Hi, we need a small foldable camera quadcopter for next spring: a first drone for teenagers and their parents, sold under our own label. Plan on 300,000 a year. It folds by hand into the 140 × 105 × 60 mm compartment of the carry case we already sell. Aim for 100 g ready to fly and 9 minutes of hover on a charge. At half charge, full throttle should still lift 1.4 times its weight.

It flies from our 2.4 GHz handset or a phone, holds its height when you let go of the sticks, and sends 720p video to the phone. The owner should be able to aim the front view by hand anywhere from straight ahead to straight down, and switch to a rougher second view from underneath. Lights at the front show which way it points, and the nose needs a face that people remember. The battery is changed by hand, stays in when the craft tumbles, and charges from the micro-USB lead that we pack with everything. It will get knocked about: pressing on an unfolded rotor with 10 N mustn't break it, a rotor caught in hair has to stop by itself within half a second, and a blade should be replaceable with a small screwdriver. Indoors and dry, calm days only.

The craft with its battery should cost us under 12 dollars ex works, without the handset. Our contract maker is an ordinary toy electronics house. It has die casting, board assembly, painting and printing, turning, a toolroom, stamping, wire forming, and moulding in the usual plastics and rubbers. It buys motors, cells, camera modules and fasteners from the regional trade.

---

**What nine minutes ask of the rotors**

Four motors and a one-cell pouch of useful size already weigh 32 g. My sum of all pieces comes to about 118 g, over the target, so I size the drive for that: 0.29 N a rotor.

Induced power falls as the rotor grows. At 0.29 N a 108 mm rotor needs ideally 1.0 W, and a 55 mm one 2.0 W. Small rotors straight on the motor shafts would be the simplest layout, but they would roughly halve the flight. I take 108 mm. In plan, each front disc then passes the nose's corner with about 4 mm to spare.

**Two layers of arms in a 60 mm case**

From fold axis to the end of its pod, an arm with this rotor is 84 mm long. Two end to end on each side need 168 mm, and the case has 140. Side by side, each side grows by at least a pod's 18.4 mm, which takes the width past 105 mm. So the arms stack: the rear ones fold forward low down, and the front ones fold back over them. The undersides lie 7.5 and 29.8 mm above the floor. The folded rear blades pass about 1 mm under the front arms. The price is a fixed order, rear arms first, because the front legs pass where the rear arms stood.

**A motor that lies down**

An upright 16 mm motor with its pinion, floor and roof makes a pod 21.4 mm high. From the same 7.5 mm up, two such layers with their rotors would reach 65 mm. With the motor lying in the arm, the pod is 14.6 mm high and the craft 53 mm.

A 9-tooth pinion drives a 48-tooth crown wheel, 5.33 : 1 at module 0.3. I expect 30 g of lift at 7,000 rpm for 2.7 mN m, so hover is near 6,950 rpm and 2.65 mN m. Through the gears at 90 %, with 0.505 mN m an ampere above 0.14 A, each motor takes 1.2 A. Without gears it would need 5.4 A and turn 9.9 W into heat in its winding.

Brushless motors would last longer, but need six switches each where a brushed one needs one. At 12 dollars I choose brushed coreless motors, 8 × 16 mm.

The rotor shaft is 1.5 mm stainless steel in two oiled bronze bushes. Lift pulls the wheel's hub against the lower flange. Four slots in the arm's roof and six holes below lead the rotor's wash past the can.

**Folds that click, necks that get pressed**

Each arm's root is a ring on a 5.4 mm post, trapped by a boss of the top shell. Two teeth on the ring meet a grooved finger of that shell, one for each position. Lifted 0.75 mm at 15 N/mm, the finger presses with 11 N. I estimate a release at 200 mN m, or about 3 N at the rotor. The rotor's drag puts only some 5 mN m on the fold.

A 10 N push on the hub puts 727 N mm on the root. Across its bore the ring is about 3.1 × 7.4 mm, which gives a nominal 26 MPa. The arm's walls are 1.0 mm, and grow to 1.8 and 2.8 mm along the low neck.

**Blades that give way**

Each blade swings on a 2.9 mm post, so it yields when it hits something and trails along the arm when folded. In flight it flings itself straight. A plate with two screws holds both blades, and the screws pull down on the posts, so the eyes keep 0.2 mm of play. A fixed rotor would save parts, but it would take every knock on the gears and stick out of the case.

**Aiming the view**

A servo for the tilt costs money and mass, and the brief asks for a hand setting. The camera's case hangs on two snapped-in pins between cheeks of the belly housing. An O-ring on each side, squeezed by a quarter of a millimetre, keeps the setting. Two posts in slots end the travel at level and straight down. The second camera is a VGA module fixed in the floor.

**A pack that survives a tumble**

The pack slides in through the tail. A hook on a tongue of its floor catches squarely behind the tail's sill, so a pull can't cam it out. Pressing a rib under the grip lifts it. Two spring contacts press on the pack's front with about 3 N each. The pack carries its own protection, charger and micro-USB socket, so it charges outside the craft.

**Boards, wires and a caught rotor**

A blocked motor would draw 3.7 V / (0.34 + 0.12 + 0.08) ohm = 6.9 A. A shunt for each motor lets the processor hold it to 2.4 A and stop all four after 0.2 s. The plugs are rated at 2.5 A.

At a third of full throttle a blocked motor draws only 6.9 / 3 = 2.3 A and never meets that limit, while a free rotor takes about 0.4 A there. So the processor also stops all four when a motor draws more than twice what a free rotor needs at that throttle for 0.2 s. One that speeds up does so only for a moment.

The flight board lies over the pack. It has the 2.4 GHz radio, the inertial chip, and a barometer under foam for holding height. The video board lies in the vented belly housing, and a four-wire lead joins the two. Motor wires run through the hollow arm and up a keyway in the root's bore, close to the fold axis, so that folding hardly pulls them.

**Moulds for 300,000 a year**

Nearly all of the structure is injection moulded ABS:

- The shells have 1.05 mm walls, and the bay's sides 1.15 mm.
- The belly housing and pack have 0.9 mm walls.
- Arms open downward and are closed by covers, so two-plate moulds make them. The belly housing needs two slides for the camera's cheeks.
- Edges where steel shuts on steel lean by 3.2°.

Other materials go where the work asks for them:

- PP for blades, which must bend, and for the nose grille with its fine webs.
- Frosted PC for the lamp lenses.
- PA6 pinions on acetal wheels.
- Acetal hubs, pressed on the shafts' knurls.

Rotor shafts are cut, knurled and ground. Contacts are stamped from phosphor bronze, and the foam is die cut. Motors, bushes, cell, cameras, connectors, O-rings and 40 self-tapping screws are bought.

**Putting it together, and repair**

Each arm is built complete, with motor, gears and rotor. The belly housing gets its cameras and board, and is screwed under the lower body. The flight board follows, then the arms drop on their posts, the lamps go into the nose, and their plugs are pushed in from above. Grille and button come next. The top shell closes it all with six screws from below, four of them through the fold posts. A blade change takes two screws. An arm change means opening the shell.

**Against the brief**

- Case: met. Folded, with the blades trailing, it is 125 × 94 × 53 mm.
- Mass: missed. The estimate is 118 g against 100 g, with walls already at 0.9 to 1.15 mm. I see no cheap way to lose 18 g, so I ask the buyer, before moulds are ordered, whether 118 g will do.
- Hover: not shown yet. Motors take 12.5 W, boards and lamps 2.4 W, and the pack's 0.08 ohm leaves 3.34 V, so 4.46 A; 90 % of 750 mAh lasts 9.1 minutes. That is only 1 % over the 9 asked, on an expected rotor torque and gear loss: both must be measured before release, and blade or cell changed if they are worse. A 650 mAh cell, 1 mm thinner and 2.4 g lighter, would last only 8.2.
- Lift at half charge: to be tested. At an expected 8,500 rpm the four give 177 g, 1.5 times the weight.
- 10 N on a rotor: to be tested. The ring's 26 MPa compares with some 40 for ABS, but leaves out the notch of its keyway. The post, bored to 3 mm for its screw, would see 52 MPa if it stood alone. What the top shell takes off it must be worked out; if too little, the post must be thicker or of steel.
- Caught rotor: to be tested. Both stops are set to 0.2 s; at a third of full throttle the blocked motor's 2.3 A is well over the second one's threshold of 2 × 0.4 = 0.8 A.
- Height hold, control from handset or phone, 720p video and second view: to be tested. The front camera delivers 720p.
- Tilt from ahead to down and front lights: met.
- A nose that people remember: to be tested with buyers. It is a honeycomb grille between two lamps.
- Battery by hand and micro-USB: met. Staying in during a tumble: to be tested.
- Blade change: met.
- Volume and next spring: not shown. Moulded, stamped and bought parts suit 300,000 a year, but cavities, cycle times and mould dates have to be settled with the maker.
- Cost: not costed. Parts and assembly must be priced against the 12 dollars before moulds are ordered. Brushed motors, the hand-set camera and simple moulds serve it.

Weak spots: full throttle on a full cell takes 4.6 mN m a rotor against a rated 3.9 (peak 5.4), so it is for bursts only. Nothing limits their length yet: the processor must, to a time that a heat test of the motor sets. Charging at about 0.3 A takes more than two and a half hours.

design.py (build123d, millimetres) builds the pieces and their assembly, and ends with product, the parts list, where each made piece names the folder of its shop programs. Its other words: bodies: what moves as one, the first standing still; joins: how the copies of a body hold; joints: a tree, each at 0 in the pose drawn; after: joints that move first; holds_by: the pair that keeps a setting, or hand, or load; flexible: thin and springy; stops: copies that meet at the end of a range; couples: gears, screws, belts and cables; followers: pushed along until they touch; cables: drawn only; order: each copy with the way it comes from, and how far; show: about six seconds of the product at work; comes_out: pulls right out; limbs: a latch, tab or flap that bends as part of its piece; yearly: how many are made in a year; spec: the ratings, loads, sizes and flows of such a product; drives: what moves each axis; tools: tool points with their payload; balances: it walks, flies, swims or balances. Part 1 of 3:

FILE: design.py
"""Nose toward -y, the craft's left toward +x, floor at z = 0."""

import functools
import math
from collections import namedtuple

from build123d import *


# ---- Mouldings and screws
WALL, HULL_WALL, ARM_WALL = 1.05, 1.15, 1.0  # the two shells; the bay's sides, which carry the tail; the arms
THIN, PLATE = 0.9, 1.1  # belly housing, pack and ribs; covers and small pieces
DRAFT, RIB_DRAFT, SHUT_DRAFT = 1.0, 0.6, 3.2  # the last on the edges of windows and seams, where steel shuts on steel
ROUND = 0.5  # in inside corners
EASE = 0.7  # how softly the corners of an outline are rounded
SEAM, GLUE_GAP = 0.1, 0.06  # between mouldings that meet; in a glued seat
SCREW_D, HEAD_D, HEAD_H = 1.4, 2.7, 1.15  # self-tapping pan head ST1.4
SHORT_SCREW, LONG_SCREW = 4, 5
PILOT_D, CLEAR_D, COUNTERBORE_D = 1.1, 1.6, 3.0
BOSS_D, CUP_D, CUP_H, GRIP = 3.4, 4.8, 2.6, 1.1  # boss with a pilot hole; cup that sinks a head; plastic under the head
ABOVE_BODY, ABOVE_ARM = 55, 20  # heights from which bosses and ribs are trimmed to a roof

# ---- Body. Outlines are the left half, from nose to tail.
KEEL, LUG_FLOOR, BAY_FLOOR, REAR_SPLIT, DECK, CHIN, FRONT_SPLIT, BROW = 7.0, 8.6, 15.1, 19.6, 30.3, 37.5, 41.0, 45.6
RIM = [(0, -61), (15.9, -59.3), (24.4, -47.7), (26, -39.3), (28.6, -26), (29.2, -11.2), (20.1, -2.4), (20.1, 22)]
CHIN_LINE, CHIN_LAND = [(0, -58.4), (16.1, -56.9), (24, -47.2), (25.8, -39.1), (28.4, -26), (29.1, -11.3), (20, -2.5), (20, 22)], 0.8
TRAY = [
    (DECK, [(0, -41.7), (14.5, -41.5), (17, -41), (18.8, -38.5), (24.8, -27.5), (27.5, -11.7), (19.5, -3), (19.5, 22)]),
    (33.3, [(0, -48.7), (15.4, -48), (21.4, -44), (25, -38.5), (28.2, -26), (28.9, -11.4), (19.9, -2.6), (19.9, 22)]),
    (CHIN - CHIN_LAND, [(0, -58), (16, -56.5), (23.8, -47), (25.7, -39), (28.35, -26), (29.05, -11.3), (19.95, -2.5), (19.95, 22)]),
    (CHIN, CHIN_LINE),
    (FRONT_SPLIT, RIM),
]
SPLIT_Y = -1.2  # the seam between the shells steps down here
TAIL_RIM = [(19.8, 45), (17.3, 60.3), (0, 60.8)]
CREASE_Z = [47.2, 47, 46.6, 45.5, 44.3, 43.4, 43, 39.6, 36, 34.8, 35]
SHOULDER = [(0, -57.5, 50.2), (12.5, -56, 50), (17, -46, 50.2), (18.2, -38.5, 50), (19, -26, 49.3), (19, -13, 48.2), (16.8, -4, 47.6), (16.6, 22, 44.9),
            (15.8, 44, 41.6), (13.6, 57, 39.6), (0, 57.6, 39.8)]
CROWN = [(0, -47), (6, -46.5), (8.4, -41), (9, -35), (9.4, -25), (9.4, -14), (9.2, -5), (8.8, 21), (8, 40), (6.8, 50), (0, 50.5)]
CROWN_Z, CROWN_FALL = 48.6, 0.09  # height at y = 0, and fall toward the tail
HULL_X, BAY_X, BAY_NOSE, STEP_Y = 15.75, 14.7, -19, 14.6
TAIL_Y, TAIL_LEAN = 57, 0.16  # the tail at the bay's floor, and how it leans back
LEDGE_X = RIM[-1][0] - WALL - SEAM
LUG = [(15.2, 23.5), (28, 35), (28.4, 44.5), (23.2, 53), (17.5, 57.5)]
HOOD_SEAM = [(20.3, 20), (20, 45), (17.5, 60.5)]  # outside this line the top shell comes down over the rear pivots
LUG_SHOULDER, LUG_RIDGE_Z, LUG_RIDGE = 25, 32.4, [(15, 23.8), (19.6, 28.1), (19.4, 44), (18.2, 52), (16.9, 57.1)]
FRONT_WINDOW = [(36, -10), (24, -1), (19.5, -5.5)]  # the rest of each window follows its arm
REAR_WINDOW = [(36, 56), (36, 30), (23.5, 27), (18.8, 32)]
NOTCH_X, NOTCH_Y, SILL_NOTCH = 8.7, 50.5, (6, 1.2)  # room for the battery's grip; width and depth of the dip in the sill before it
TAIL_VENTS, TAIL_VENT_PITCH, TAIL_VENT_W, TAIL_VENT_Y, SLAT_H = 7, 3.05, 1.8, (22, 47.8), 2.8
RAIL_X, RAIL_W, RAIL_END = 11.2, 1.25, (24, 34)  # two rails lift the pack's nose onto the bay's floor: where their ramps end and begin
GUIDE_RIB_Y, GUIDE_RAMP = (29, 39), (5, 2.5)  # a rib holds the pack down: from y, to y; length and height of its lead-in
FOOT_X, FOOT_ROOT, FOOT_TIP = 12.3, (3.0, 43, 53.5), (2.2, 48.2, 52.6)  # thickness, from y, to y
NOSE_SCREW, NOSE_SEAT, FORK_T = (13.3, -52), 38.4, 1.1
TAIL_SCREW, BELLY_SCREW = (0, 18), (12.8, 10)
BRACKET_SCREW = (0, -48.5)  # over the camera, and driven from inside the nose
TAIL_SEAT, BELLY_SEAT, BRACKET_SEAT = KEEL + CUP_H, 9.5, 31.2
LEAD_WAY = (6, -37)  # where the video lead goes down into the belly housing
DECK_WINDOW, BAY_WINDOW = ((0, -32), (28, 14)), ((0, 0.5), (20, 23))  # middle and size; the belly housing covers both

# ---- Nose grille and headlamps
MESH_PITCH, MESH_CELL, MESH_ROWS, MESH_LOW = (3.7, 1.55), (2.9, 0.5, 1.1), 5, 38.55
LAMP_FROM, LAMP_TO, LAMP_SLANT = 1.0, 12.8, 4.0  # along the corner facet
LAMP_AT, LAMP_Z, LAMP_DOME_D, LAMP_STRIP = 7.4, 41.3, 5.2, (-2.4, -3.5, 3.2, -2.7)  # the strip is a raised bar under the dome
LAMP_LUG = (1.5, 2.6, -2.6)  # behind the lens's rear edge, for the gate: length, width and how far in
LED_D, LED_H, LED_FLANGE_D, LED_FLANGE_H, LED_SEAT = 3.0, 5.2, 3.8, 1.0, -4.3

# ---- Belly housing
BELLY_Z = 5.0
BELLY = [
    (BELLY_Z, [(14, -28.8), (14.8, -12), (15, 13.6)]),
    (6.7, [(15.9, -29.3), (16.7, -12), (16.8, 14.1)]),
    (24, [(16.6, -31.8), (17.3, -13), (17.35, 14.35)]),
    (27.5, [(16.7, -33.8), (17.4, -13), (17.45, 14.4)]),
    (DECK, [(16.8, -39.5), (17.5, -13), (17.55, 14.45)]),
]
BLOCK_Z = 26.5
BLOCK = [(BLOCK_Z, [(9.8, -52.6), (13.9, -42), (14.4, -29)]), (CHIN, [(9.1, -55.8), (14.3, -42.3), (14.7, -29)])]
BLOCK_RIBS, BLOCK_RIB_PITCH, BLOCK_RIB_LOW, BLOCK_RIB_W, BLOCK_RIB_H = 6, 1.25, 28.1, 16.6, 0.85
BELLY_SLOTS, BELLY_SLOT_PITCH, BELLY_SLOT_W, BELLY_SLOT_Y = 6, 2.6, 1.4, (-26, 8.6)
SIDE_SLOT_X, SIDE_SLOT_Y, SIDE_SLOTS, SIDE_SLOT_PITCH, SIDE_SLOT_SIZE = 11.4, -23.6, 4, 7.9, (1.0, 5)
EDGE_WINDOW_X, EDGE_WINDOW_Y, EDGE_WINDOW_SIZE, VENT_DEPTH = 14.6, (-15.5, -4), (2.2, 6.2), 2.4
EYE_Y, EYE_D, EYE_Z, EYE_LENS_D = -14.3, 9.4, 3.6, 6.4
EYE_WINGS = (15, 3.6, 0.8)  # a lug on each side of the eye: span, width and height

# ---- Tilting camera, about its own axis
TILT_AXIS, TILT_RANGE = (0, -42, 17.7), 90
CASE_HALF, CASE_FRONT, CASE_BACK_R = (8.5, 6.6), -11, 6.2
BEZEL_W, LENS_D = 1.8, 8.6
TRUNNION_D, TRUNNION_X, CHEEK_X, CHEEK_R = 11, 11.4, (11.45, 13.1), 4.8
CHEEK_RAMP = (0.7, 1.8)  # leads the O-rings in between the cheeks: depth and height
PIN_HEAD_D, PIN_HEAD_H, PIN_D, PIN_TIP_D, PIN_FLAT = 8.2, 3.0, 4.0, 3.2, 1.1
PIN_PLAY, PIN_END_PLAY, PIN_KEY_PLAY = 0.2, 0.05, 0.06
PIN_SLIT, PIN_GRIP, PIN_BARB, PIN_POINT = 1.0, 4.3, 0.35, 1.4  # the split tip snaps in behind the case's wall, and can be prised out
RING_BORE, RING_CORD = 5, 1  # O-rings 5 x 1, squeezed by a quarter, rub on the cheeks and keep the tilt
RING_GROOVE, RING_POCKET = (5.1, 7.7), 0.6  # each ring is stretched over the groove's inner wall, and so stays in it
TILT_STOP_X, TILT_STOP_HALF, TILT_STOP_DEPTH = 5.6, (1.0, 1.5), 1.3
FLEX_SLOT = (6, 2.4)  # passes the flex, 5 wide, with its plug

# ---- Arms. Own frame: origin under the rotor shaft, +x outward along the beam.
Arm = namedtuple("Arm", "pivot rotor angle base fold heights ramp bend root_screw cup")  # heights: at pod, peak and neck; cup: depth of the middle screw's
BEAM_HALF, ARM_DRAFT, NECK_LOW = 5.7, 1.5, 3.7
NECK_WALLS, NECK_ROOF = (1.8, 1.8, 2.8), 1.5  # at the ramp, the bend and the ring, and over the last two: they bear a hand's push on the rotor
FRONT = Arm((21.5, -19), (81.5, -60.1), -26, 29.8, 115, (11.2, 13.6, 11.0), (-52.8, -48.6, 3.4), ((-61.5, -5.7), (-56.7, 5.7)), (-60.6, 1.1), 7.6)
REAR = Arm((22.5, 41), (83.5, 81.5), 28, 7.5, -117, (13, 17, 11.9), (-51.5, -55, 2.8), ((-64.5, -7.2), (-67, 3.4)), (-64.4, -1.8), 10.3)
POST_D, PIVOT_PLAY, RING_PLAY, RING_R, SLEEVE_R, PIVOT_BOSS_D = 5.4, 0.2, 0.25, 4.4, 3.85, 6.2
CAM_R, CAM_H, TOOTH_R, TOOTH_LEAD = 5.3, 1.0, 6.3, (0.7, 1.2)  # the root's flange and its two teeth; how far their tops slope back, and how high
CLICK, CLICK_NOSE, CLICK_ANGLE = 0.55, 0.3, 48  # how deep a tooth lies in the finger's groove, its nose, and the flanks
FINGER_W, FINGER_T, FINGER_L = 11, 1.6, 14.6  # 15 N/mm: lets go at about 200 mN m, or 3 N on the pod
FINGER_PRELOAD = 0.2  # the finger is drawn as moulded, so far into its tooth
WIRE_WAY_W, WIRE_WAY_R = 2.0, 4.3  # an open keyway in the root's bore: the plug goes up through the bore, and the post shuts the wires in
POD_R, POD_H, POD_ROUND, POD_FLOOR = 9.2, 14.6, 2.2, 1.2
BULKHEAD = (-7.4, 4.6)  # over the wheel, the pod's wall is thicker round the pinion: out to this x, from this height
LOBE_X, LOBE_SIZE, LOBE_H = 2, (9.7, 8.45), 8.4
EAR_Y, EAR_H = 10.45, 7.8
COVER_SEAM, COVER_SCREW, TONGUE, DEEP_CUP_D = -28.7, (-32.8, 0), 1.2, 5.4
TONGUE_GAP, GATE_PAD_W = 3.8, 2.4  # between the pod cover's two tongues stands a pad of the root cover, which takes its gate
ARM_VENT_X, ARM_VENT_Y, ARM_VENT_D = (-10.6, -16, -21.4), 3.0, 1.5
ARM_INLET_X, ARM_INLET = (-11, -15.6, -18.4, -21.2), (1.3, 5)  # the rotor's wash goes in here, round the motor and out of the vents
LEG_TOP, LEG_TIP = (1.3, 9.4, 4.5, 1.9), (-5.2, 1.8, 3.1, 1.2)  # inner x, outer x, half widths there
LEG_HOLE_Z, LEG_HOLE_D, LEG_PLUG = -12.5, 2.4, 3.0

# ---- Rotor drive: 816 coreless motor, 9 : 48 crown stage
MOTOR_D, MOTOR_L, MOTOR_SHAFT_D, MOTOR_SHAFT_L = 8, 16, 1.0, 4
MOTOR_X, MOTOR_Z, SADDLE_X = -9.2, 5.1, (-13.3, -23.6)
MODULE, PINION_TEETH, WHEEL_TEETH, PRESSURE_ANGLE, SHIFT, BACKLASH = 0.3, 9, 48, 20, 0.3, 0.1
PINION_X, PINION_L = -8.7, 3.2
WHEEL_Z, WHEEL_FACE, WHEEL_WEB, WHEEL_HUB_D, WHEEL_HUB_H = 1.5, (7.0, 7.7), 0.9, 3.6, 4.5
WEB_HOLES, WEB_HOLE_D = 5, 2.8
WHEEL_GATE = (0.3, 2, 0.7)  # a pocket in the wheel's rim, so that the gate's scar stays inside it: depth, width and height
SHAFT_D, SHAFT_L, SHAFT_POINT = 1.5, 17.3, 0.2
KNURL_D, TIP_KNURL_D, KNURL_L = 1.6, 1.48, 4.2  # for the wheel; for the hub, small enough to pass the bushes
BUSH_D, BUSH_L, BUSH_FLANGE_D, BUSH_FLANGE_H, BUSH_PLAY = 3, 2.5, 4, 0.5, 0.03
WHEEL_PLAY, HUB_PLAY = 0.05, 0.1  # end play: the wheel is pressed flush with the shaft's foot, and the hub until its blind bore meets the tip
BUSH_PRESS, CAN_PRESS = 0.04, 0.09  # the bushes are trapped by wheel and hub, the can by its stops and the cover
CAN_CLAMP = 0.04  # the pod cover's screws draw its saddles so far onto the can
KNURL_PRESS, PINION_PRESS = 0.09, 0.05  # what the knurls of rotor shaft and motor shaft bite into the plastic

# ---- Rotor
HINGE_R, HUB_W, HUB_WAIST, HUB_BOSS_R, HUB_H, HUB_PLATE, BLADE_POST_D = 6.2, 6.6, 4.6, 3, 4.6, 1.5, 2.9
EYE_R, EYE_H, BLADE_PLAY = 2.7, 2.2, 0.2
BLADE_L, NECK_L, NECK_HALF, NECK_T = 48, 3, 2.6, 2.0
BLADE_WIDEST, BLADE_TIP = (11, 7, 7.4, 20, 1.15), (BLADE_L, 4, 4, 11, 0.9)  # along the blade, leading edge, trailing edge, pitch, thickness
BLADE_EDGE, BLADE_CAMBER, TIP_CORNER = 0.6, 0.04, 1.0
BLADE_RISE = 1.8  # so that a blade that droops on its post clears the rear arm
CLAMP_H, CLAMP_POCKET = 2.2, (3.4, 1.9)  # the pocket's half sizes

# ---- Battery pack. Own frame: origin at the middle of its lower front edge.
PACK_AT, PACK_HALF, PACK_H = (0, -12, BAY_FLOOR), 14.5, 13.4
PACK_L = TAIL_Y - PACK_AT[1]
GRIP_H, CLIP_Y, CLIP_W, CLIP_H, CLIP_T = 7.2, (10.9, 60.7), 7, 7.2, 1.2
BARB_W, BARB_L, BARB_H = 4, 2.4, 0.5
THUMB_RIB, THUMB_RIB_Y, THUMB_GROOVE = (10, 2.6, 2.9), 1.6, (7, 0.8, 0.3)  # under the grip, and 2 proud of the keel
LABEL, LABEL_Y = (15, 28, 0.3), 29  # the recess in the pack's underside
CELL_RIB_X, BOARD_RIB_X, END_RIB_X = (7.8, 9.2), (-7, -3), 12.5
PACK_PLAY, PACK_LEAD = 0.25, (1.2, 0.6)  # over the pack, in its bay; length and height of the chamfers on its nose and at the bay's mouth
CATCH_W, CATCH_L, CATCH_T, CATCH_H, CATCH_SLOT, CATCH_PAD = 11, 13.6, 1.2, 0.95, 1.0, 3.2  # the grip's floor hangs on the tongue's tip, and is its button
CATCH_PLAY, CATCH_LEAD, CATCH_LAND, CATCH_LIFT = 0.15, 23, 0.6, 5.6  # a square hook: 6 N on the thumb rib lift it clear; lead and lift in degrees
CELL_SIZE, CELL_Y, CELL_RIB = (25, 40, 9), 15.8, 1.1
THERMISTOR_AT, THERMISTOR_SIZE = (3, 24), (2, 4, 0.6)  # taped on the cell
SOLDER_ROOM = 1.4  # between the pack's front wall and its board, for the joints of the cell's leads
PACK_BOARD, USB_SIZE = (26.6, 11.4), (7.5, 5.5, 2.6)  # micro-USB B socket
CHARGE_LAMP, SIGHT_HOLE_Y, SIGHT_HOLE_D = (4.8, -0.2), 5.6, 2  # the red lamp on the pack board, and the hole in the lid that shows it

# ---- Boards and contacts
BOARD_T, BOARD_Z = 0.8, 34
BOARD = [(13.3, -34), (13.3, -1), (18.6, 2), (18.6, 24)]
BOARD_SCREWS = [(10.3, -21.8), (16.65, 12)]
CONTACT_AT, CONTACT_W, CONTACT_T, CONTACT_TAIL, CONTACT_SLOT = (4.2, -16), 5, 0.3, 4.0, (4.5, 1.0)
CONTACT_STUB, CONTACT_LOW, CONTACT_HEEL, CONTACT_TIP, CONTACT_R = 1.8, 0.55, 0.6, 1.5, 0.9  # low: the heel's middle over the bay's floor
CONTACT_ANGLE, CONTACT_PRELOAD = 28, 9  # degrees, as fitted; and how much further it stands open when free: 1.25 at the nose, for 3 N
BACKING_PITCH, BACKING_T, BACKING_TOP = 3.2, 1.5, 26.5  # two ribs behind each contact's leg place it and bear its spring
SWITCH_AT, SWITCH_SIZE, PLUNGER_D, PLUNGER_TOP, SWITCH_TRAVEL = (0, -8), (6, 6, 3.4), 3.4, 5, 0.25
BUTTON_D, BUTTON_STOP, BUTTON_TOP = 7, 46.8, 49.9
BUTTON_LIFT, BUTTON_PLAY = 0.4, 0.25  # the cap lies loose on the plunger, so that the shell can't hold the switch down
BAROMETER_AT, BAROMETER_SIZE, FOAM_SIZE, FOAM_CORNER = (9.3, -6), (2, 2.5, 0.95), (5, 5, 3), 0.6
FOAM_SQUEEZE = 0.9  # a tube of the top shell presses the foam down round the barometer
MOTOR_SOCKETS = [(10.3, -31.3, 180), (-10.3, -31.3, 180), (15.5, 21.3, 0), (-15.5, 21.3, 0)]  # middle of the socket, and its turn
LAMP_SOCKETS, LINK_SOCKET = [(3.1, -20.1, 180), (-3.1, -20.1, 180)], (0, -31.4, 0)
VIDEO_Z, VIDEO_BOARD, VIDEO_SCREWS = 9.3, [(12.6, -27.3), (12.6, 6.5)], [(-9, -24.3), (9, 3.6)]
VIDEO_SOCKET, CAMERA_SOCKET, FLEX_SOCKET = (9, -22.7, 90), (0, -21.3, 90), (9.6, EYE_Y, 90)
CELL_PADS, CELL_LEAD_HOLE, THERMISTOR_PADS = [(-10.4, 2.6), (-10.4, -2.6)], 1.2, [(0, 3.5), (-1.3, 3.5)]
RADIO_AERIAL, VIDEO_AERIAL = (0, 22, 105), (-11.3, -26, -90)  # foot, and the way that the wire lies
AERIAL_D, AERIAL_HOLE, AERIAL_L = 0.5, 0.7, 30.6  # a quarter wave at 2.4 GHz
RADIO_RISE, VIDEO_RISE = 2.6, 18.5  # the one runs off its board's tail; the other stands up from its board's corner, and ends in the camera's bracket
PLUG_GRIP, PLUG_KEY = 0.04, (0.6, 0.25)
# Connectors, all plugged from above: the socket, its mouth, and what stands out of it of the plug
Connector = namedtuple("Connector", "body mouth head pins", defaults=[()])  # pins: across the socket, from number 1
ACH_2 = Connector((4.2, 4.3, 1.4), (3, 3.3, 1.0), (3, 4.15, 0.2), (0.6, -0.6))  # JST BM02B-ACHSS
SH_2 = Connector((4, 2.9, 4.25), (3, 2, 3), (3, 2.8, 2), (0.5, -0.5))  # JST BM02B-SRSS
SH_4 = Connector((6, 2.9, 4.25), (5, 2, 3), (5, 2.8, 2), (1.5, 0.5, -0.5, -1.5))  # JST BM04B-SRSS
STACK_8 = Connector((4.7, 2.6, 0.8), (3.4, 1.6, 0.5), (5.4, 4, 0.4))  # Molex SlimStack 502426-0810
STACK_24 = Connector((7.9, 2.6, 0.8), (6.6, 1.6, 0.5), (8.6, 4, 0.4))  # Molex SlimStack 502426-2410

ADD, CUT, KEEP = Mode.ADD, Mode.SUBTRACT, Mode.INTERSECT
FOOT = (Align.CENTER, Align.CENTER, Align.MIN)


# ---- Outlines and features
def slope(degrees):
    return math.tan(math.radians(degrees))


def turned(point, degrees, about=(0, 0)):
    c, s, x, y = math.cos(math.radians(degrees)), math.sin(math.radians(degrees)), point[0] - about[0], point[1] - about[1]
    return about[0] + c * x - s * y, about[1] + s * x + c * y


def flipped(points):
    return [(-p[0], *p[1:]) for p in points]


def both(half):
    """A whole outline from its left half."""
    return [*half, *flipped([p for p in half if p[0]][::-1])]


def pair(place):
    return [place, *flipped([place])]


def oblong(x0, y0, x1, y1):
    return [(x0, y0), (x1, y0), (x1, y1), (x0, y1)]


def inset(points, by):
    """The outline with every side moved inward."""
    hand = math.copysign(1, sum(a[0] * b[1] - b[0] * a[1] for a, b in zip(points, points[1:] + points[:1])))
    moved = []
    for before, p, after in zip(points[-1:] + points[:-1], points, points[1:] + points[:1]):
        m, n = (Vector(a[1] - b[1], b[0] - a[0]).normalized() * hand for a, b in ((before, p), (p, after)))
        step = (m + n) * (by / (1 + m.dot(n)))
        moved.append((p[0] + step.X, p[1] + step.Y, *p[2:]))
    return moved


def level(points, z):
    return [(p[0], p[1], z) for p in points]


def loop(points, ease=0.0):
    """A closed wire through points in space; ease rounds the corners, one value or one for each."""
    points, edges, ends = [Vector(p) for p in points], [], []
    eases = ease if isinstance(ease, tuple) else [ease] * len(points)
    for before, p, after, e in zip(points[-1:] + points[:-1], points, points[1:] + points[:1], eases):
        a, b = before - p, after - p
        back = e / max((a.normalized() + b.normalized()).length / 2, 0.15)
        ends.append((p + a.normalized() * min(back, 0.4 * a.length), p, p + b.normalized() * min(back, 0.4 * b.length)))
    for corner, following, e in zip(ends, ends[1:] + ends[:1], eases):
        edges += [Edge.make_bezier(*corner)] * bool(e) + [Edge.make_line(corner[2], following[0])]
    return Wire(edges)


def stack(levels, wall=0.0, ease=EASE, open_top=True):
    """A solid through (height, half outline) levels. With wall: the room inside it, which runs out at the top."""
    lifts = [wall] + [0.7 * wall] * (len(levels) - 2) + [wall if open_top else 0]
    return Solid.make_loft([loop(level(inset(both(half), wall), z + lift), ease) for (z, half), lift in zip(levels, lifts)], ruled=True)


def pad(points, z0, z1, draft=RIB_DRAFT, mode=ADD, mirrored=False, ease=0.0, plane=Plane.XY):
    """An outline drawn from z0 to z1, narrowing by draft."""
    for outline in (points, flipped(points))[: 1 + mirrored]:
        start = plane * Face(loop(level(outline, z0), ease))
        if draft:
            loft([start, plane * Face(loop(level(inset(outline, abs(z1 - z0) * slope(draft)), z1), ease))], ruled=True, mode=mode)
        else:
            extrude(start, abs(z1 - z0), dir=plane.z_dir * (z1 - z0), mode=mode)


def boss(places, d, z0, z1, draft=RIB_DRAFT, mode=ADD, plane=Plane.XY):
    """Round bosses, d across at z0 and narrowing by draft toward z1."""
    radii = (d / 2, d / 2 - abs(z1 - z0) * slope(draft))
    with Locations(*[plane.location * Pos(*p, min(z0, z1)) for p in places]):
        if draft:
            Cone(*radii[:: 1 if z1 > z0 else -1], abs(z1 - z0), align=FOOT, mode=mode)
        else:
            Cylinder(d / 2, abs(z1 - z0), align=FOOT, mode=mode)


def hole(places, d, z0, z1, draft=0.0, plane=Plane.XY):
    boss(places, d, z0, z1, draft, CUT, plane)


def screw_seat(places, z0, z1):
    """Counterbores from z0, and clearance holes out through the joint face at z1."""
    way = math.copysign(1, z1 - z0)
    hole(places, COUNTERBORE_D, z1 - way * GRIP, z0 - way * 0.5, -RIB_DRAFT)
    hole(places, CLEAR_D, z1 - way * 2 * GRIP, z1 + way * 0.1)


def pilot(places, z, way, length=SHORT_SCREW):
    """Pilot holes from the joint face at z, with a lead-in."""
    hole(places, PILOT_D, z, z + way * (length - GRIP + 0.7))
    hole(places, PILOT_D + 0.4, z, z + way * 0.3, 45)


def anywhere(x, y, z):
    return True


def round_corners(builder, where, z=None, longer=1.0, turn=51):
    """Fillets the inside corners of more than turn degrees whose ends lie where(x, y, z) holds, left and right; with z, those at that height."""
    sides, corners = {}, []
    for face in builder.faces():
        for edge in face.edges():
            sides.setdefault(edge, []).append(face)
    for edge, faces in sides.items():
        if len(faces) == 2 and edge.length > longer and all(where(abs(p.X), p.Y, p.Z) and abs(p.Z - (z or p.Z)) < 0.01 for p in (edge @ 0, edge @ 1)):
            m, n = (face.normal_at(edge @ 0.5) for face in faces)
            corners += [edge] * (m.get_angle(n) > turn and m.cross(n).dot(edge % 0.5) < 0)
    fillet(corners, ROUND)


# ---- Where the arms lie
def on_body(arm, point):
    x, y = turned(point, arm.angle)
    return arm.rotor[0] + x, arm.rotor[1] + y


def arm_pivot(arm):
    return turned((arm.pivot[0] - arm.rotor[0], arm.pivot[1] - arm.rotor[1]), -arm.angle)


def neck_way(arm):
    return ((Vector(arm.bend[0]) + Vector(arm.bend[1])) / 2 - Vector(arm_pivot(arm))).normalized()


def along_neck(arm, r):
    return tuple(Vector(arm_pivot(arm)) + neck_way(arm) * r)[:2]


def stations(arm, z=0.0, wall=0.0):
    """The beam's two edges at height z: at the pod, at both ends of the ramp, at the bend and at the ring."""
    first, second, run = arm.ramp
    across = neck_way(arm).cross(Vector(0, 0, RING_R - SEAM))
    ring = [tuple(Vector(arm_pivot(arm)) + across * side)[:2] for side in (1, -1)]
    edges = [[(-3, side * BEAM_HALF), (x, side * BEAM_HALF), (x - run, side * BEAM_HALF), bend, end]
             for side, x, bend, end in zip((-1, 1), (first, second), arm.bend, ring)]
    outline = inset(edges[0] + edges[1][::-1], wall + z * slope(ARM_DRAFT))
    return list(zip(outline[:5], outline[:4:-1]))


def cover_screws(arm):
    """Place of each screw of the root cover, with the heights of the cover's face and of the joint."""
    return [(COVER_SCREW, 0, arm.cup), (arm.root_screw, NECK_LOW, NECK_LOW + CUP_H)]


def neck_span(arm):
    """Heights on the body of the ring's lower face and of the top of its post."""
    return arm.base + NECK_LOW - SEAM, arm.base + arm.heights[2] + SEAM / 2 + RING_PLAY


def window(arm):
    """The opening in the left lug. One jamb is the stop for the unfolded arm."""
    edges = stations(arm, NECK_LOW)
    a, b = (Vector(on_body(arm, p)) for p in ((edges[3][0], edges[2][0]) if arm is FRONT else (edges[4][1], edges[3][1])))
    way = (b - a).normalized()
    jamb = [a - way * 2.5, b + way * 10] if arm is FRONT else [a + way * 4, b + way * 3]
    return [tuple(p)[:2] for p in jamb] + (FRONT_WINDOW if arm is FRONT else REAR_WINDOW)


def fold_stop(arm):
    """The rib that the neck meets when the arm is folded."""
    edges, side = stations(arm, NECK_LOW), arm is FRONT
    a, b = (Vector(turned(on_body(arm, edges[k][side]), arm.fold, arm.pivot)) for k in (4, 3))
    way = (b - a).normalized()
    away = way.cross(Vector(0, 0, -6 if side else 8))
    start = a + way * 5.3
    return [tuple(p)[:2] for p in (start, start + way * 2, start + way * 2 + away, start + away)]


def click_half(depth):
    """Half the width of a detent tooth, so far from its nose."""
    return CLICK_NOSE / 2 + depth / slope(CLICK_ANGLE)


def finger_tip(arm):
    """Where the detent finger's face lies, and the height of its tip."""
    return arm.pivot[0] - TOOTH_R + CLICK + FINGER_PRELOAD, neck_span(arm)[0] - 0.2


def finger(arm):
    """Section of the detent finger at its tip: a flat blade, with a groove down its face for the teeth of the root's flange."""
    (face, _), half = finger_tip(arm), click_half(CLICK)
    side = [(face - FINGER_T, FINGER_W / 2), (face, FINGER_W / 2), (face, half)]
    return [(x, arm.pivot[1] + y) for x, y in (*[(x, -y) for x, y in side], (face - half * slope(CLICK_ANGLE), 0), *side[::-1])]


# ---- Skin of the body
def under_hood(z=REAR_SPLIT):
    """In plan at height z, what the hood over the left rear pivot takes from the lower body."""
    return inset(HOOD_SEAM + [(40, HOOD_SEAM[-1][1]), (40, HOOD_SEAM[0][1])], (DECK - z) * slope(SHUT_DRAFT) - SEAM)


def split_y(z):
    """The seam between the shells leans forward as it steps up."""
    return SPLIT_Y + ((DECK + FRONT_SPLIT) / 2 - z) * slope(SHUT_DRAFT)


def tail_y(z):
    return TAIL_Y + (z - BAY_FLOOR) * TAIL_LEAN


def hull_levels():
    rows = [(KEEL, HULL_X - 2.1), (LUG_FLOOR + 0.3, HULL_X), (DECK + WALL, HULL_X + 0.25)]
    return [(z, [(x - 3.8, BAY_NOSE - 0.012 * (z - KEEL)), (x, BAY_NOSE + 6), (x, tail_y(z))]) for z, x in rows]


def lug_levels():
    at = lambda z, grow: inset(both([*LUG[:-1], (LUG[-1][0], tail_y(z) - 0.2)]), -grow)[: len(LUG)]
    return [(LUG_FLOOR, at(LUG_FLOOR, -1.4)), (LUG_FLOOR + 1.5, at(LUG_FLOOR + 1.5, -0.15)), (REAR_SPLIT, at(REAR_SPLIT, 0)), (DECK, at(REAR_SPLIT, 0.15))]


@functools.cache
def bay_room(wall=WALL):
    """The room inside the hull: the battery's bay, and the well over the tail vents."""
    with BuildPart() as room:
        add(stack([(z, [(x + WALL - HULL_WALL, y) for x, y in (*half[:-1], (half[-1][0], 70))]) for z, half in hull_levels()], wall, 0))
        top = BAY_FLOOR - WALL + wall
        pad(oblong(-20, -30, 20, STEP_Y + wall + 0.3), 0, top, mode=CUT)
        pad(oblong(-NOTCH_X - wall - 0.3, NOTCH_Y - wall - 0.15, NOTCH_X + wall + 0.3, 80), 0, top, mode=CUT)
        pad([(tail_y(0) - wall, 0), (80, 0), (80, top), (tail_y(top) - wall - 0.1, top)], -20, 20, 0, CUT, plane=Plane.YZ)
    return room.part


@functools.cache
def canopy(wall=0.0):
    """The top shell's outer body; with wall, the room inside it, which runs far below the rim."""
    rim, low = both(RIM + TAIL_RIM), DECK - 20 * bool(wall)
    crease = both([(*p, z) for p, z in zip(RIM + TAIL_RIM, CREASE_Z)])
    crown = both([(x, y, CROWN_Z - CROWN_FALL * y) for x, y in CROWN])
    lower = lambda points, inward, down: [(x, y, z - down * wall) for x, y, z in inset(points, inward)]
    skirt = loop(level(inset(rim, wall - (DECK - low) * slope(RIB_DRAFT) - 0.1), low), EASE)
    rings = [loop(lower(crease, wall + 0.15, 0.5), EASE), loop(lower(both(SHOULDER), 0.5 * wall, 0.95), EASE), loop(lower(crown, 0, 1), EASE)]
    faces = [Face(skirt), *Shell.make_loft([skirt, rings[0]], ruled=True).faces(), *Shell.make_loft(rings).faces(), Face(rings[-1])]
    return Solid(Shell(faces)).fix()


@functools.cache
def lug_cap(wall=0.0):
    """The top shell's hood over both rear pivots."""
    outline = lug_levels()[2][1]
    rows = [(REAR_SPLIT - 10 * bool(wall), outline, -0.15 * bool(wall)), (LUG_SHOULDER - 0.5 * wall, outline, 0.15), (LUG_RIDGE_Z - 0.6 * wall, LUG_RIDGE, 0)]
    return Solid.make_loft([loop(level(inset(both(half), wall + more), z), EASE) for z, half, more in rows], ruled=True)


def lamp_plane():
    """The left corner facet of the nose: x along it to the rear, y up from the floor, z outward."""
    a, b = (Vector(p) for p in CHIN_LINE[1:3])
    return Plane(a, x_dir=b - a, z_dir=(b - a).cross(Vector(0, 0, 1)))


def nose_opening():
    """In plan, what the grille and the lamps take from both shells."""
    at = lambda along, out: tuple(lamp_plane().from_local_coords((along, 0, out)))[:2]
    return both([(35, -70), at(LAMP_TO + SEAM, 6), at(LAMP_TO + SEAM, -6)])


@functools.cache
def nose_band(wall=0.0):
    """The nose between chin and brow."""
    reach = 0.5 * bool(wall)
    rows = [(CHIN - reach, CHIN_LINE), (BROW + reach, RIM)]
    return Solid.make_loft([loop(level(inset(both(half), wall + 0.1), z), EASE) for z, half in rows], ruled=True)


def lamp_outline(grow=0.0):
    return inset([(LAMP_FROM, CHIN), (LAMP_TO, CHIN), (LAMP_TO, BROW), (LAMP_FROM + LAMP_SLANT, BROW)], -grow)


# ---- Body
def make_lower_body():
    pivots = {arm: pair(arm.pivot) for arm in (FRONT, REAR)}
    board_screws = [p for place in BOARD_SCREWS for p in pair(place)]
    in_bay = lambda x, y, z: x < BAY_X + 0.3 and BAY_NOSE < y < TAIL_Y and KEEL + WALL - 0.01 < z < DECK + WALL + 0.01
    with BuildPart() as lugs:
        add(stack(lug_levels()))
        add(stack(lug_levels(), WALL), mode=CUT)
        pad(under_hood(), REAR_SPLIT, DECK + 1, -SHUT_DRAFT, CUT, mirrored=True)
        pad(window(REAR), neck_span(REAR)[0] - PIVOT_PLAY, REAR_SPLIT + 0.5, -SHUT_DRAFT, CUT, mirrored=True)
    with BuildPart() as hull:
        add(stack(hull_levels(), ease=0))
        pad(oblong(-20, -30, 20, STEP_Y), BAY_FLOOR - WALL, 0, -DRAFT, CUT)
        pad(oblong(-20, LUG[0][1], 20, 70), DECK, DECK + 3, 0, CUT)
        round_corners(hull, anywhere, BAY_FLOOR - WALL)
        fillet(hull.edges().filter_by(lambda edge: edge.center().Y < 0 and abs((edge % 0).Z) > 0.9), ROUND + WALL)
    with BuildPart() as bay_walls:
        pad(oblong(BAY_X + 0.3, LUG[0][1], HULL_X + 0.5, 70), LUG_FLOOR, DECK, mirrored=True)
        add(stack(lug_levels(), WALL / 2), mode=KEEP)
    with BuildPart() as body:
        # front tray with the chin, and its openings for nose and arms
        add(stack(TRAY))
        add(stack(TRAY, WALL), mode=CUT)
        pad(oblong(-40, split_y(DECK - 1) - SEAM, 40, 40), DECK - 1, FRONT_SPLIT + 1, -SHUT_DRAFT, CUT)
        pad(nose_opening(), CHIN, FRONT_SPLIT + 1, -SHUT_DRAFT, CUT)
        pad(window(FRONT), neck_span(FRONT)[0] - PIVOT_PLAY, FRONT_SPLIT + 1, -SHUT_DRAFT, CUT, mirrored=True)
        # hull, rear lugs and the ledge under the canopy
        add([hull.part, lugs.part, bay_walls.part])
        pad(both([(LEDGE_X, SPLIT_Y - 3), (LEDGE_X, LUG[0][1] + 3.5), (HULL_X - 0.5, LUG[0][1] + 0.3)]), DECK, DECK + WALL, 0)
        round_corners(body, lambda x, y, z: y < LUG[0][1] + 1, DECK)
        round_corners(body, anywhere, LUG_FLOOR, longer=20, turn=25)
        round_corners(body, lambda x, y, z: BAY_X < x < HULL_X + 0.6 and LUG[0][1] + 1.5 < y < tail_y(min(z, REAR_SPLIT)) - 0.6)
        # fold stops, board bosses and pivot posts
        for arm, floor in ((FRONT, DECK + 0.5), (REAR, LUG_FLOOR + 0.5)):
            seat, top = neck_span(arm)
            pad(inset(fold_stop(arm), -(seat - floor) * slope(RIB_DRAFT)), floor, seat + 3, mirrored=True)
        boss(board_screws, BOSS_D, DECK + 0.5, BOARD_Z)
        round_corners(body, lambda x, y, z: y < STEP_Y, DECK + WALL)
        for arm, floor in ((FRONT, DECK + WALL), (REAR, LUG_FLOOR + WALL)):
            seat, top = neck_span(arm)
            boss(pivots[arm], 2 * SLEEVE_R, floor - 0.5, seat)
            boss(pivots[arm], POST_D, seat, top)
        add(bay_room(), mode=CUT)
        round_corners(body, lambda x, y, z: in_bay(x, y, z) and (x > RAIL_X or z > BAY_FLOOR - 0.1), turn=25)
        round_corners(body, lambda x, y, z: y > REAR.pivot[1] - SLEEVE_R - 1 and x > HULL_X + 1, LUG_FLOOR + WALL)
        round_corners(body, lambda x, y, z: math.dist((x, y), FRONT.pivot) < SLEEVE_R + 0.1, DECK + WALL)
        round_corners(body, lambda x, y, z: (y > TAIL_Y or abs(y - LUG[0][1]) < 1) and x > HULL_X and z > LUG_FLOOR + WALL, longer=9)
        # tail: the grip's notch, room for the rear detent fingers, feet, rails and vents
        pad(oblong(-NOTCH_X, NOTCH_Y, NOTCH_X, 70), BAY_FLOOR + 0.5, 0, -RIB_DRAFT, CUT)
        round_corners(body, lambda x, y, z: x < NOTCH_X + 0.2 and abs(y - NOTCH_Y) < 0.2, longer=5)
        wide, deep = SILL_NOTCH
        pad(oblong(-wide / 2, NOTCH_Y - 2 * WALL, wide / 2, NOTCH_Y + 1), BAY_FLOOR - deep, BAY_FLOOR + 0.5, -DRAFT, CUT)
        y, half, (face, tip) = REAR.pivot[1], FINGER_W / 2 + 0.6, finger_tip(REAR)
        pad(oblong(BAY_X - 1, y - half, face + 0.5, y + half), tip - 0.4, DECK + 1, -RIB_DRAFT, CUT, mirrored=True)
        for x in (FOOT_X, -FOOT_X):
            loft([Face(loop(level(oblong(x - t / 2, y0, x + t / 2, y1), z), 0.4)) for z, (t, y0, y1) in ((KEEL + 0.5, FOOT_ROOT), (0, FOOT_TIP))], ruled=True)
        pad(oblong(-RAIL_X, TAIL_VENT_Y[0] - WALL, RAIL_X, NOTCH_Y - WALL / 2), KEEL + 0.5, KEEL + SLAT_H, 0)
        with BuildPart(mode=Mode.PRIVATE) as rails:
            pad(oblong(RAIL_X - RAIL_W / 2, STEP_Y + 0.5, RAIL_X + RAIL_W / 2, RAIL_END[1]), KEEL + 0.5, BAY_FLOOR, mirrored=True)
            pad([(RAIL_END[0], BAY_FLOOR), (RAIL_END[1], BAY_FLOOR - 4), (RAIL_END[1], BAY_FLOOR)], -BAY_X, BAY_X, 0, CUT, plane=Plane.YZ)
        add(rails.part)
        with BuildSketch(Plane.XY.offset(KEEL)):
            with Locations((0, sum(TAIL_VENT_Y) / 2)), GridLocations(TAIL_VENT_PITCH, 0, TAIL_VENTS, 1):
                RectangleRounded(TAIL_VENT_W, TAIL_VENT_Y[1] - TAIL_VENT_Y[0], ROUND)
        extrude(amount=SLAT_H + 0.2, taper=DRAFT, mode=CUT)
        # ribs behind the battery contacts, with a lead-in on top
        leg = CONTACT_AT[1] - CONTACT_T / 2
        with BuildPart(mode=Mode.PRIVATE) as backing:
            for x in (CONTACT_AT[0] - BACKING_PITCH / 2, CONTACT_AT[0] + BACKING_PITCH / 2):
                pad(oblong(x - BACKING_T / 2, BAY_NOSE + WALL / 2, x + BACKING_T / 2, leg + 0.02), BAY_FLOOR - 0.3, BACKING_TOP, mirrored=True)
            pad([(leg, BACKING_TOP - 2), (leg, BACKING_TOP + 0.2), (leg - 1.1, BACKING_TOP + 0.2)], -BAY_X, BAY_X, 0, CUT, plane=Plane.YZ)
        add(backing.part)
        round_corners(body, lambda x, y, z: in_bay(x, y, z) and x < RAIL_X + 2 and STEP_Y < y < NOTCH_Y and (y < STEP_Y + 2 or z < KEEL + WALL + 0.01))
        round_corners(body, anywhere, KEEL + SLAT_H, longer=10)
        # fixings for the belly housing
        pad(tail_tab(WALL, STEP_Y + 0.3), KEEL + 0.5, TAIL_SEAT + WALL, ease=2.2)
        boss([TAIL_SCREW], BOSS_D, TAIL_SEAT, BAY_FLOOR - 0.3)
        pad(tail_tab(SEAM, STEP_Y - 2.5), KEEL - 0.1, TAIL_SEAT, 0, CUT, ease=1.6)
        pilot([TAIL_SCREW], TAIL_SEAT, 1)
        boss(pair(BELLY_SCREW), BOSS_D, BAY_FLOOR - 0.5, BELLY_SEAT)
        pilot(pair(BELLY_SCREW), BELLY_SEAT, 1)
        with BuildPart(mode=Mode.PRIVATE) as bracket_cup:
            boss([BRACKET_SCREW], CUP_D + 0.5, CHIN, BRACKET_SEAT)
            add(stack(TRAY, WALL / 2), mode=CUT)
        add(bracket_cup.part)
        screw_seat([BRACKET_SCREW], CHIN, BRACKET_SEAT)
        # fixings for the top shell and the flight board
        with BuildPart(mode=Mode.PRIVATE) as nose_bosses:
            boss(pair(NOSE_SCREW), CUP_D + 0.5, DECK, NOSE_SEAT)
            add(stack(TRAY, WALL / 2), mode=KEEP)
        add(nose_bosses.part)
        round_corners(body, lambda x, y, z: min(math.dist((x, y), p) for p in (BELLY_SCREW, NOSE_SCREW)) < CUP_D / 2 + 0.5 and z > BELLY_SEAT + 4)
        screw_seat(pair(NOSE_SCREW), DECK, NOSE_SEAT)
        screw_seat(pivots[FRONT], DECK, neck_span(FRONT)[1])
        screw_seat(pivots[REAR], LUG_FLOOR, neck_span(REAR)[1])
        pilot(board_screws, BOARD_Z, -1, SHORT_SCREW + 0.5)
        # windows in the deck and the bay's floor, for the video lead and to save weight
        for (middle, size), z in ((DECK_WINDOW, DECK), (BAY_WINDOW, BAY_FLOOR - WALL)):
            with BuildSketch(Plane.XY.offset(z)):
                with Locations(middle):
                    RectangleRounded(*size, 2)
            extrude(amount=WALL, mode=CUT)
    return body.part


def tail_tab(grow, front):
    """Outline of the belly housing's tab round the tail screw."""
    half = CUP_D / 2 + 0.2 + grow
    return oblong(-half, front, half, TAIL_SCREW[1] + half)


def belly_mouth():
    """In plan at its sill, the opening in the belly housing's back that the hull passes through."""
    return oblong(SEAM - HULL_X, STEP_Y - 1.6, HULL_X - SEAM, STEP_Y + 25)


def make_top_shell():
    over_foam = BOARD_Z + BOARD_T + FOAM_SIZE[2] - FOAM_SQUEEZE
    with BuildPart() as inside:
        # bosses, detent fingers and ribs, before they are trimmed to the roof
        boss(pair(NOSE_SCREW), BOSS_D, NOSE_SEAT + FORK_T, ABOVE_BODY, -RIB_DRAFT)
        for arm in (FRONT, REAR):
            (x, y), (face, tip) = arm.pivot, finger_tip(arm)
            boss(pair(arm.pivot), PIVOT_BOSS_D, neck_span(arm)[1], ABOVE_BODY, -RIB_DRAFT)
            pad(finger(arm), tip, ABOVE_BODY, -RIB_DRAFT, mirrored=True)
            pad(oblong(face - FINGER_T + 0.3, y - 1, x, y + 1), tip + FINGER_L, ABOVE_BODY, -RIB_DRAFT, mirrored=True)
        boss([SWITCH_AT], BUTTON_D + 2.6, BUTTON_STOP, ABOVE_BODY, -RIB_DRAFT)
        boss([BAROMETER_AT], FOAM_SIZE[0], over_foam, ABOVE_BODY, -RIB_DRAFT)
        hole([BAROMETER_AT], FOAM_SIZE[0] - 2 * WALL, over_foam, ABOVE_BODY, RIB_DRAFT)
        # the bay's roof: a rib across its mouth and one over the pack's middle, each with a lead-in
        over_pack, mouth, (long, high) = BAY_FLOOR + PACK_H + PACK_PLAY, TAIL_RIM[1][1] - 0.6, PACK_LEAD
        pad(oblong(-BAY_X + 0.3, mouth - PLATE, BAY_X - 0.3, mouth), over_pack, ABOVE_BODY, -RIB_DRAFT)
        (start, end), (run, rise) = GUIDE_RIB_Y, GUIDE_RAMP
        pad(oblong(-THIN / 2, start, THIN / 2, end), over_pack, ABOVE_BODY, -RIB_DRAFT)
        pad([(end - run, over_pack), (end + 0.1, over_pack), (end + 0.1, over_pack + rise)], -THIN, THIN, 0, CUT, plane=Plane.YZ)
        pad(oblong(-BAY_X + 0.3, tail_y(over_pack), BAY_X - 0.3, TAIL_RIM[-1][1]), DECK, ABOVE_BODY, -RIB_DRAFT)
        pad([(mouth - long, over_pack - 0.1), (mouth + 0.2, over_pack - 0.1), (mouth + 0.2, over_pack + high)], -BAY_X, BAY_X, 0, CUT, plane=Plane.YZ)
        add(canopy(WALL / 2) + lug_cap(WALL / 2), mode=KEEP)
    with BuildPart() as shell:
        add([canopy(), lug_cap()])
        add(canopy(WALL), mode=CUT)
        add(lug_cap(WALL), mode=CUT)
        pad(both(HOOD_SEAM), DECK, REAR_SPLIT - 1, -SHUT_DRAFT, CUT)
        pad(oblong(-40, -70, 40, split_y(FRONT_SPLIT)), FRONT_SPLIT, DECK - 1, -SHUT_DRAFT, CUT)
        pad(nose_opening(), BROW, FRONT_SPLIT - 1, -SHUT_DRAFT, CUT)
        add(inside.part)
        round_corners(shell, lambda x, y, z: x < 1 and y > GUIDE_RIB_Y[0] - 1, longer=2)
        round_corners(shell, lambda x, y, z: abs(y - REAR.pivot[1]) < 1.3 and x < finger_tip(REAR)[0] + 0.5 and z > REAR_SPLIT, longer=10)
        pilot(pair(NOSE_SCREW), NOSE_SEAT + FORK_T, 1, LONG_SCREW)
        for arm in (FRONT, REAR):
            pilot(pair(arm.pivot), neck_span(arm)[1], 1, LONG_SCREW)
        hole([SWITCH_AT], BUTTON_D + 0.4, BUTTON_STOP, ABOVE_BODY, -RIB_DRAFT)
    return shell.part


def make_nose_grille():
    (across, up), (wide, low, high) = MESH_PITCH, MESH_CELL
    cells = [(across * (k + row % 2 / 2), MESH_LOW + row * up) for row in range(MESH_ROWS) for k in range(-5, 5)]
    with BuildPart() as side:
        pad(lamp_outline(SEAM)[:1] + [(30, CHIN - SEAM), (30, BROW + SEAM)] + lamp_outline(SEAM)[3:], -6, 6, 0, plane=lamp_plane())
    with BuildPart() as forks:
        # two forks that the nose screws clamp between the shells
        x, y = NOSE_SCREW
        pad([(x - 1.95, y - 7), (x + 1.95, y - 7), (x + 1.85, y + 1.7), (x - 1.85, y + 1.7)], NOSE_SEAT, NOSE_SEAT + FORK_T, 0, mirrored=True)
        pad(oblong(x - CLEAR_D / 2, y - CLEAR_D / 2, x + CLEAR_D / 2, y + 3), NOSE_SEAT - 1, NOSE_SEAT + 2, 0, CUT, mirrored=True)
        add(nose_band(PLATE / 4), mode=KEEP)
    with BuildPart() as grille:
        add(nose_band())
        add(nose_band(PLATE), mode=CUT)
        pad(oblong(-40, CHIN_LINE[2][1] - 3, 40, 40), CHIN - 1, BROW + 1, 0, CUT)
        add([side.part, side.part.mirror(Plane.YZ)], mode=CUT)
        with BuildSketch(Plane.XZ.offset(50)):
            with Locations(*[(x, z) for x, z in cells if abs(x) < 14 + 0.45 * (z - MESH_LOW)]):
                Polygon(*both([(0, -high / 2), (wide / 2, -low / 2), (wide / 2, low / 2), (0, high / 2)]))
        extrude(amount=15, mode=CUT)
        add(forks.part)
    return grille.part


def lamp_frame():
    """The left lamp's own frame: origin on its axis, z outward."""
    return lamp_plane().location * Pos(LAMP_AT, LAMP_Z, 0)

def make_left_lamp_lens():
    local = lambda points: [(x - LAMP_AT, y - LAMP_Z) for x, y in points]
    tip = LED_SEAT + LED_H + SEAM
    with BuildPart() as dome:
        boss([(0, 0)], LAMP_DOME_D, LED_SEAT + LED_FLANGE_H, tip + PLATE, 0)
        fillet(dome.edges().sort_by(Axis.Z)[-1], LAMP_DOME_D / 2 - 0.4)
    with BuildPart() as socket_room:
        boss([(0, 0)], LED_D + GLUE_GAP, LED_SEAT, tip, 0)
        fillet(socket_room.edges().sort_by(Axis.Z)[-1], LED_D / 2 - 0.4)
    with BuildPart() as lens:
        add(nose_band().moved(lamp_frame().inverse()))
        add(nose_band(PLATE).moved(lamp_frame().inverse()), mode=CUT)
        pad(local(lamp_outline()), -4, 4, 0, KEEP)
        add(dome.part)
        add(socket_room.part, mode=CUT)
        pad(oblong(*LAMP_STRIP), -0.4, 0.6, 5, ease=0.2)
        end, (long, wide, deep) = LAMP_TO - LAMP_AT, LAMP_LUG
        pad(oblong(end - long, -wide / 2, end, wide / 2), -PLATE / 2, deep, 0)
    return lens.part


def make_right_lamp_lens():
    with BuildPart() as lens:
        add(mirror(make_left_lamp_lens(), Plane.YZ, mode=Mode.PRIVATE))
    return lens.part


def front_y(levels, z):
    """Where the front face between two levels lies at height z."""
    (z0, low), (z1, high) = levels
    return low[0][1] + (high[0][1] - low[0][1]) * (z - z0) / (z1 - z0)


def between_cheeks(mode=ADD):
    """The room between the camera's cheeks, which widens downward."""
    pad(oblong(-CHEEK_X[0], -60, CHEEK_X[0], -20), BLOCK_Z + 1, BELLY_Z, -RIB_DRAFT, mode)


def make_belly_housing():
    _, axis_y, axis_z = TILT_AXIS
    floor = BELLY_Z + THIN
    with BuildPart() as cheeks:
        low, high = axis_z - CHEEK_R, axis_z + CHEEK_R
        with BuildSketch(Plane.YZ.offset(CHEEK_X[0])):
            Polygon((axis_y, low), (front_y(BELLY[1:3], low) + THIN / 2, low), (front_y(BELLY[1:3], high) + THIN / 2, high), (axis_y, high), align=None)
            with Locations((axis_y, axis_z)):
                Circle(CHEEK_R)
                Circle((PIN_D + PIN_PLAY) / 2, mode=CUT)
        extrude(amount=CHEEK_X[1] - CHEEK_X[0])
        between_cheeks(CUT)
        deep, tall = CHEEK_RAMP
        pad([(CHEEK_X[0], low - 0.1), (CHEEK_X[0] + deep, low - 0.1), (CHEEK_X[0], low + tall + 0.4)], 20, 60, 0, CUT, plane=Plane.XZ)
        mirror(about=Plane.YZ)
    with BuildPart() as housing:
        add([stack(BELLY, ease=0.5), stack(BLOCK, ease=0.5)])
        add(stack(BELLY, THIN, 0.5), mode=CUT)
        add(stack(BLOCK, THIN, 0.5), mode=CUT)
        round_corners(housing, anywhere, floor, longer=20)
        round_corners(housing, anywhere, BLOCK_Z + THIN)
        add(stack(TRAY).moved(Pos(0, 0, -SEAM / 2)), mode=CUT)
        pad(belly_mouth(), TAIL_SEAT, DECK + 1, -SHUT_DRAFT, CUT)
        # louvre steps across the bracket's face
        for k in range(BLOCK_RIBS):
            z = BLOCK_RIB_LOW + k * BLOCK_RIB_PITCH
            y = front_y(BLOCK, z)
            groove = [(y - 1, z - 0.1), (y, z - 0.1), (y - BLOCK_RIB_H * slope(DRAFT), z + BLOCK_RIB_H), (y - 1, z + BLOCK_RIB_H)]
            pad(groove, -BLOCK_RIB_W / 2, BLOCK_RIB_W / 2, 0, CUT, plane=Plane.YZ)
        # cheeks that carry the camera, its two stops, and the slot for its flex
        add(cheeks.part)
        (x, y), tip = TILT_STOP_HALF, axis_z + CASE_BACK_R - TILT_STOP_DEPTH
        pad(oblong(TILT_STOP_X - x, axis_y - y, TILT_STOP_X + x, axis_y + y), tip, BLOCK_Z + 0.5, -RIB_DRAFT, mirrored=True)
        pad(oblong(-FLEX_SLOT[0] / 2, axis_y + 3, FLEX_SLOT[0] / 2, axis_y + 3 + FLEX_SLOT[1]), BLOCK_Z - 0.1, BLOCK_Z + 2, 0, CUT)
        # vents, and the belly camera's eye
        with BuildSketch(Plane.XY.offset(BELLY_Z)):
            with Locations((0, sum(BELLY_SLOT_Y) / 2)), GridLocations(BELLY_SLOT_PITCH, 0, BELLY_SLOTS, 1):
                SlotOverall(BELLY_SLOT_Y[1] - BELLY_SLOT_Y[0], BELLY_SLOT_W, rotation=90)
            with Locations((0, EYE_Y)):
                Rectangle(4 * BELLY_SLOT_PITCH, EYE_D + 2, mode=CUT)
                Rectangle(EYE_WINGS[0] + 1, EYE_WINGS[1] + 0.6, mode=CUT)
            with Locations(*[p for k in range(SIDE_SLOTS) for p in pair((SIDE_SLOT_X, SIDE_SLOT_Y + k * SIDE_SLOT_PITCH))]):
                Rectangle(*SIDE_SLOT_SIZE)
            with Locations(*[p for y in EDGE_WINDOW_Y for p in pair((EDGE_WINDOW_X, y))]):
                Rectangle(*EDGE_WINDOW_SIZE)
        extrude(amount=VENT_DEPTH, mode=CUT)
        boss([(0, EYE_Y)], EYE_D + 0.6, BELLY_Z + 0.3, EYE_Z, 15)
        span, wide, high = EYE_WINGS
        pad(oblong(-span / 2, EYE_Y - wide / 2, span / 2, EYE_Y + wide / 2), BELLY_Z + 0.3, BELLY_Z - high, 15, ease=0.5)
        hole([(0, EYE_Y)], EYE_LENS_D + GLUE_GAP, EYE_Z, floor)
        # fixings
        pad(tail_tab(0, STEP_Y - 0.9), KEEL, TAIL_SEAT, 0, ease=1.5)
        screw_seat([TAIL_SCREW], KEEL, TAIL_SEAT)
        boss(pair(BELLY_SCREW), CUP_D + 0.4, BELLY_Z + 0.7, BELLY_SEAT)
        screw_seat(pair(BELLY_SCREW), BELLY_Z, BELLY_SEAT)
        boss([BRACKET_SCREW], BOSS_D, BLOCK_Z + 0.7, BRACKET_SEAT)
        pilot([BRACKET_SCREW], BRACKET_SEAT, -1)
        boss(VIDEO_SCREWS + flipped(VIDEO_SCREWS), BOSS_D, BELLY_Z + 0.5, VIDEO_Z)
        pilot(VIDEO_SCREWS, VIDEO_Z, -1)
    return housing.part


def make_power_button():
    low = BOARD_Z + BOARD_T + SWITCH_SIZE[2] + 0.5
    stop, top, seat = BUTTON_STOP - BUTTON_LIFT - low, BUTTON_TOP - low, BOARD_Z + BOARD_T + PLUNGER_TOP - low
    r, bore = BUTTON_D / 2, (PLUNGER_D + BUTTON_PLAY) / 2
    with BuildPart() as button:
        with BuildSketch(Plane.XZ):
            Polygon((bore + 0.2, 0), (2.8, 0), (2.9, stop - PLATE), (r + 0.9, stop - PLATE), (r + 0.9, stop), (r, stop), (r - 0.05, top - 0.4), (r - 0.5, top),
                    (0, top), (0, top - 1.4), (1.2, top - 1.4), (1.35, seat), (bore, seat), (bore, 0.2), align=None)
        revolve(axis=Axis.Z)
    return button.part


# ---- Tilting camera
@functools.cache
def camera_skin(wall=0.0):
    wide, high = (v - wall for v in CASE_HALF)
    r, front = CASE_BACK_R - wall, CASE_FRONT - bool(wall)
    with BuildPart() as skin:
        with BuildSketch(Plane.YZ):
            with BuildLine():
                Polyline((0, r), (front, high), (front, -high), (0, -r))
                ThreePointArc((0, -r), (r, 0), (0, r))
            make_face()
        extrude(amount=10, both=True)
        pad(oblong(-wide, -8, wide, 8), -front, -CASE_BACK_R - 1, DRAFT, KEEP, plane=Plane.XZ)
        if not wall:
            fillet([e for e in skin.edges() if abs(e.center().X) > wide - 1 and e.center().Y > front + 1], 0.9)
    return skin.part


def pin_tip(grow=0.0):
    """The keyed section of a tilt pin: round, with two flats."""
    with BuildSketch() as section:
        Circle(PIN_TIP_D / 2 + grow)
        Rectangle(2 * PIN_D, 2 * (PIN_FLAT + grow), mode=KEEP)
    return section.sketch


def side_plane(side, x):
    """A plane across the tilt axis, z outward and y up."""
    return Plane((side * x, 0, 0), x_dir=(0, side, 0), z_dir=(side, 0, 0))


def stop_slots(mode=ADD):
    x, y = TILT_STOP_HALF
    for middle in (TILT_STOP_X, -TILT_STOP_X):
        pad(oblong(-y, -y, 9, 9), middle - x - 0.3, middle + x + 0.3, 0, mode, plane=Plane.YZ)


def make_camera_case():
    with BuildPart() as case:
        add(camera_skin())
        for side in (1, -1):
            boss([(0, 0)], TRUNNION_D - 0.4, 0, TRUNNION_X - CASE_HALF[0] + 0.8, 2, plane=side_plane(side, CASE_HALF[0] - 0.8))
        add(camera_skin(PLATE), mode=CUT)
        for side in (1, -1):
            end, (inner, outer) = side_plane(side, TRUNNION_X), RING_GROOVE
            hole([(0, 0)], outer, -RING_POCKET, 1, plane=end)
            boss([(0, 0)], inner, -RING_POCKET, 0, 0, plane=end)
            extrude(side_plane(side, CASE_HALF[0] - 2) * pin_tip(PIN_KEY_PLAY / 2), 6, mode=CUT)
            hole([(0, 0)], PIN_TIP_D + 0.3, 0, -0.6, 45, end)
        # quarter slots for the stops, and the flex's way out
        stop_slots(CUT)
        pad(oblong(2, 0, 9, 3.5), -FLEX_SLOT[0] / 2, FLEX_SLOT[0] / 2, 0, CUT, plane=Plane.YZ)
    return case.part


def make_camera_front():
    with BuildPart() as front:
        with BuildSketch():
            Rectangle(*(2 * (v - PLATE - GLUE_GAP) for v in CASE_HALF))
            Circle((LENS_D + GLUE_GAP) / 2, mode=CUT)
        extrude(amount=-PLATE)
    return front.part


def make_lens_bezel():
    wide, high = (2 * (v - 0.25) for v in CASE_HALF)
    with BuildPart() as bezel:
        with BuildSketch():
            RectangleRounded(wide, high, 2)
            RectangleRounded(wide - 2 * BEZEL_W, high - 2 * BEZEL_W + 0.4, 1, mode=CUT)
        extrude(amount=PLATE)
        chamfer(bezel.faces().sort_by(Axis.Z)[-1].edges(), 0.25)
    return bezel.part


PIN_JOURNAL = CHEEK_X[1] + PIN_END_PLAY - TRUNNION_X
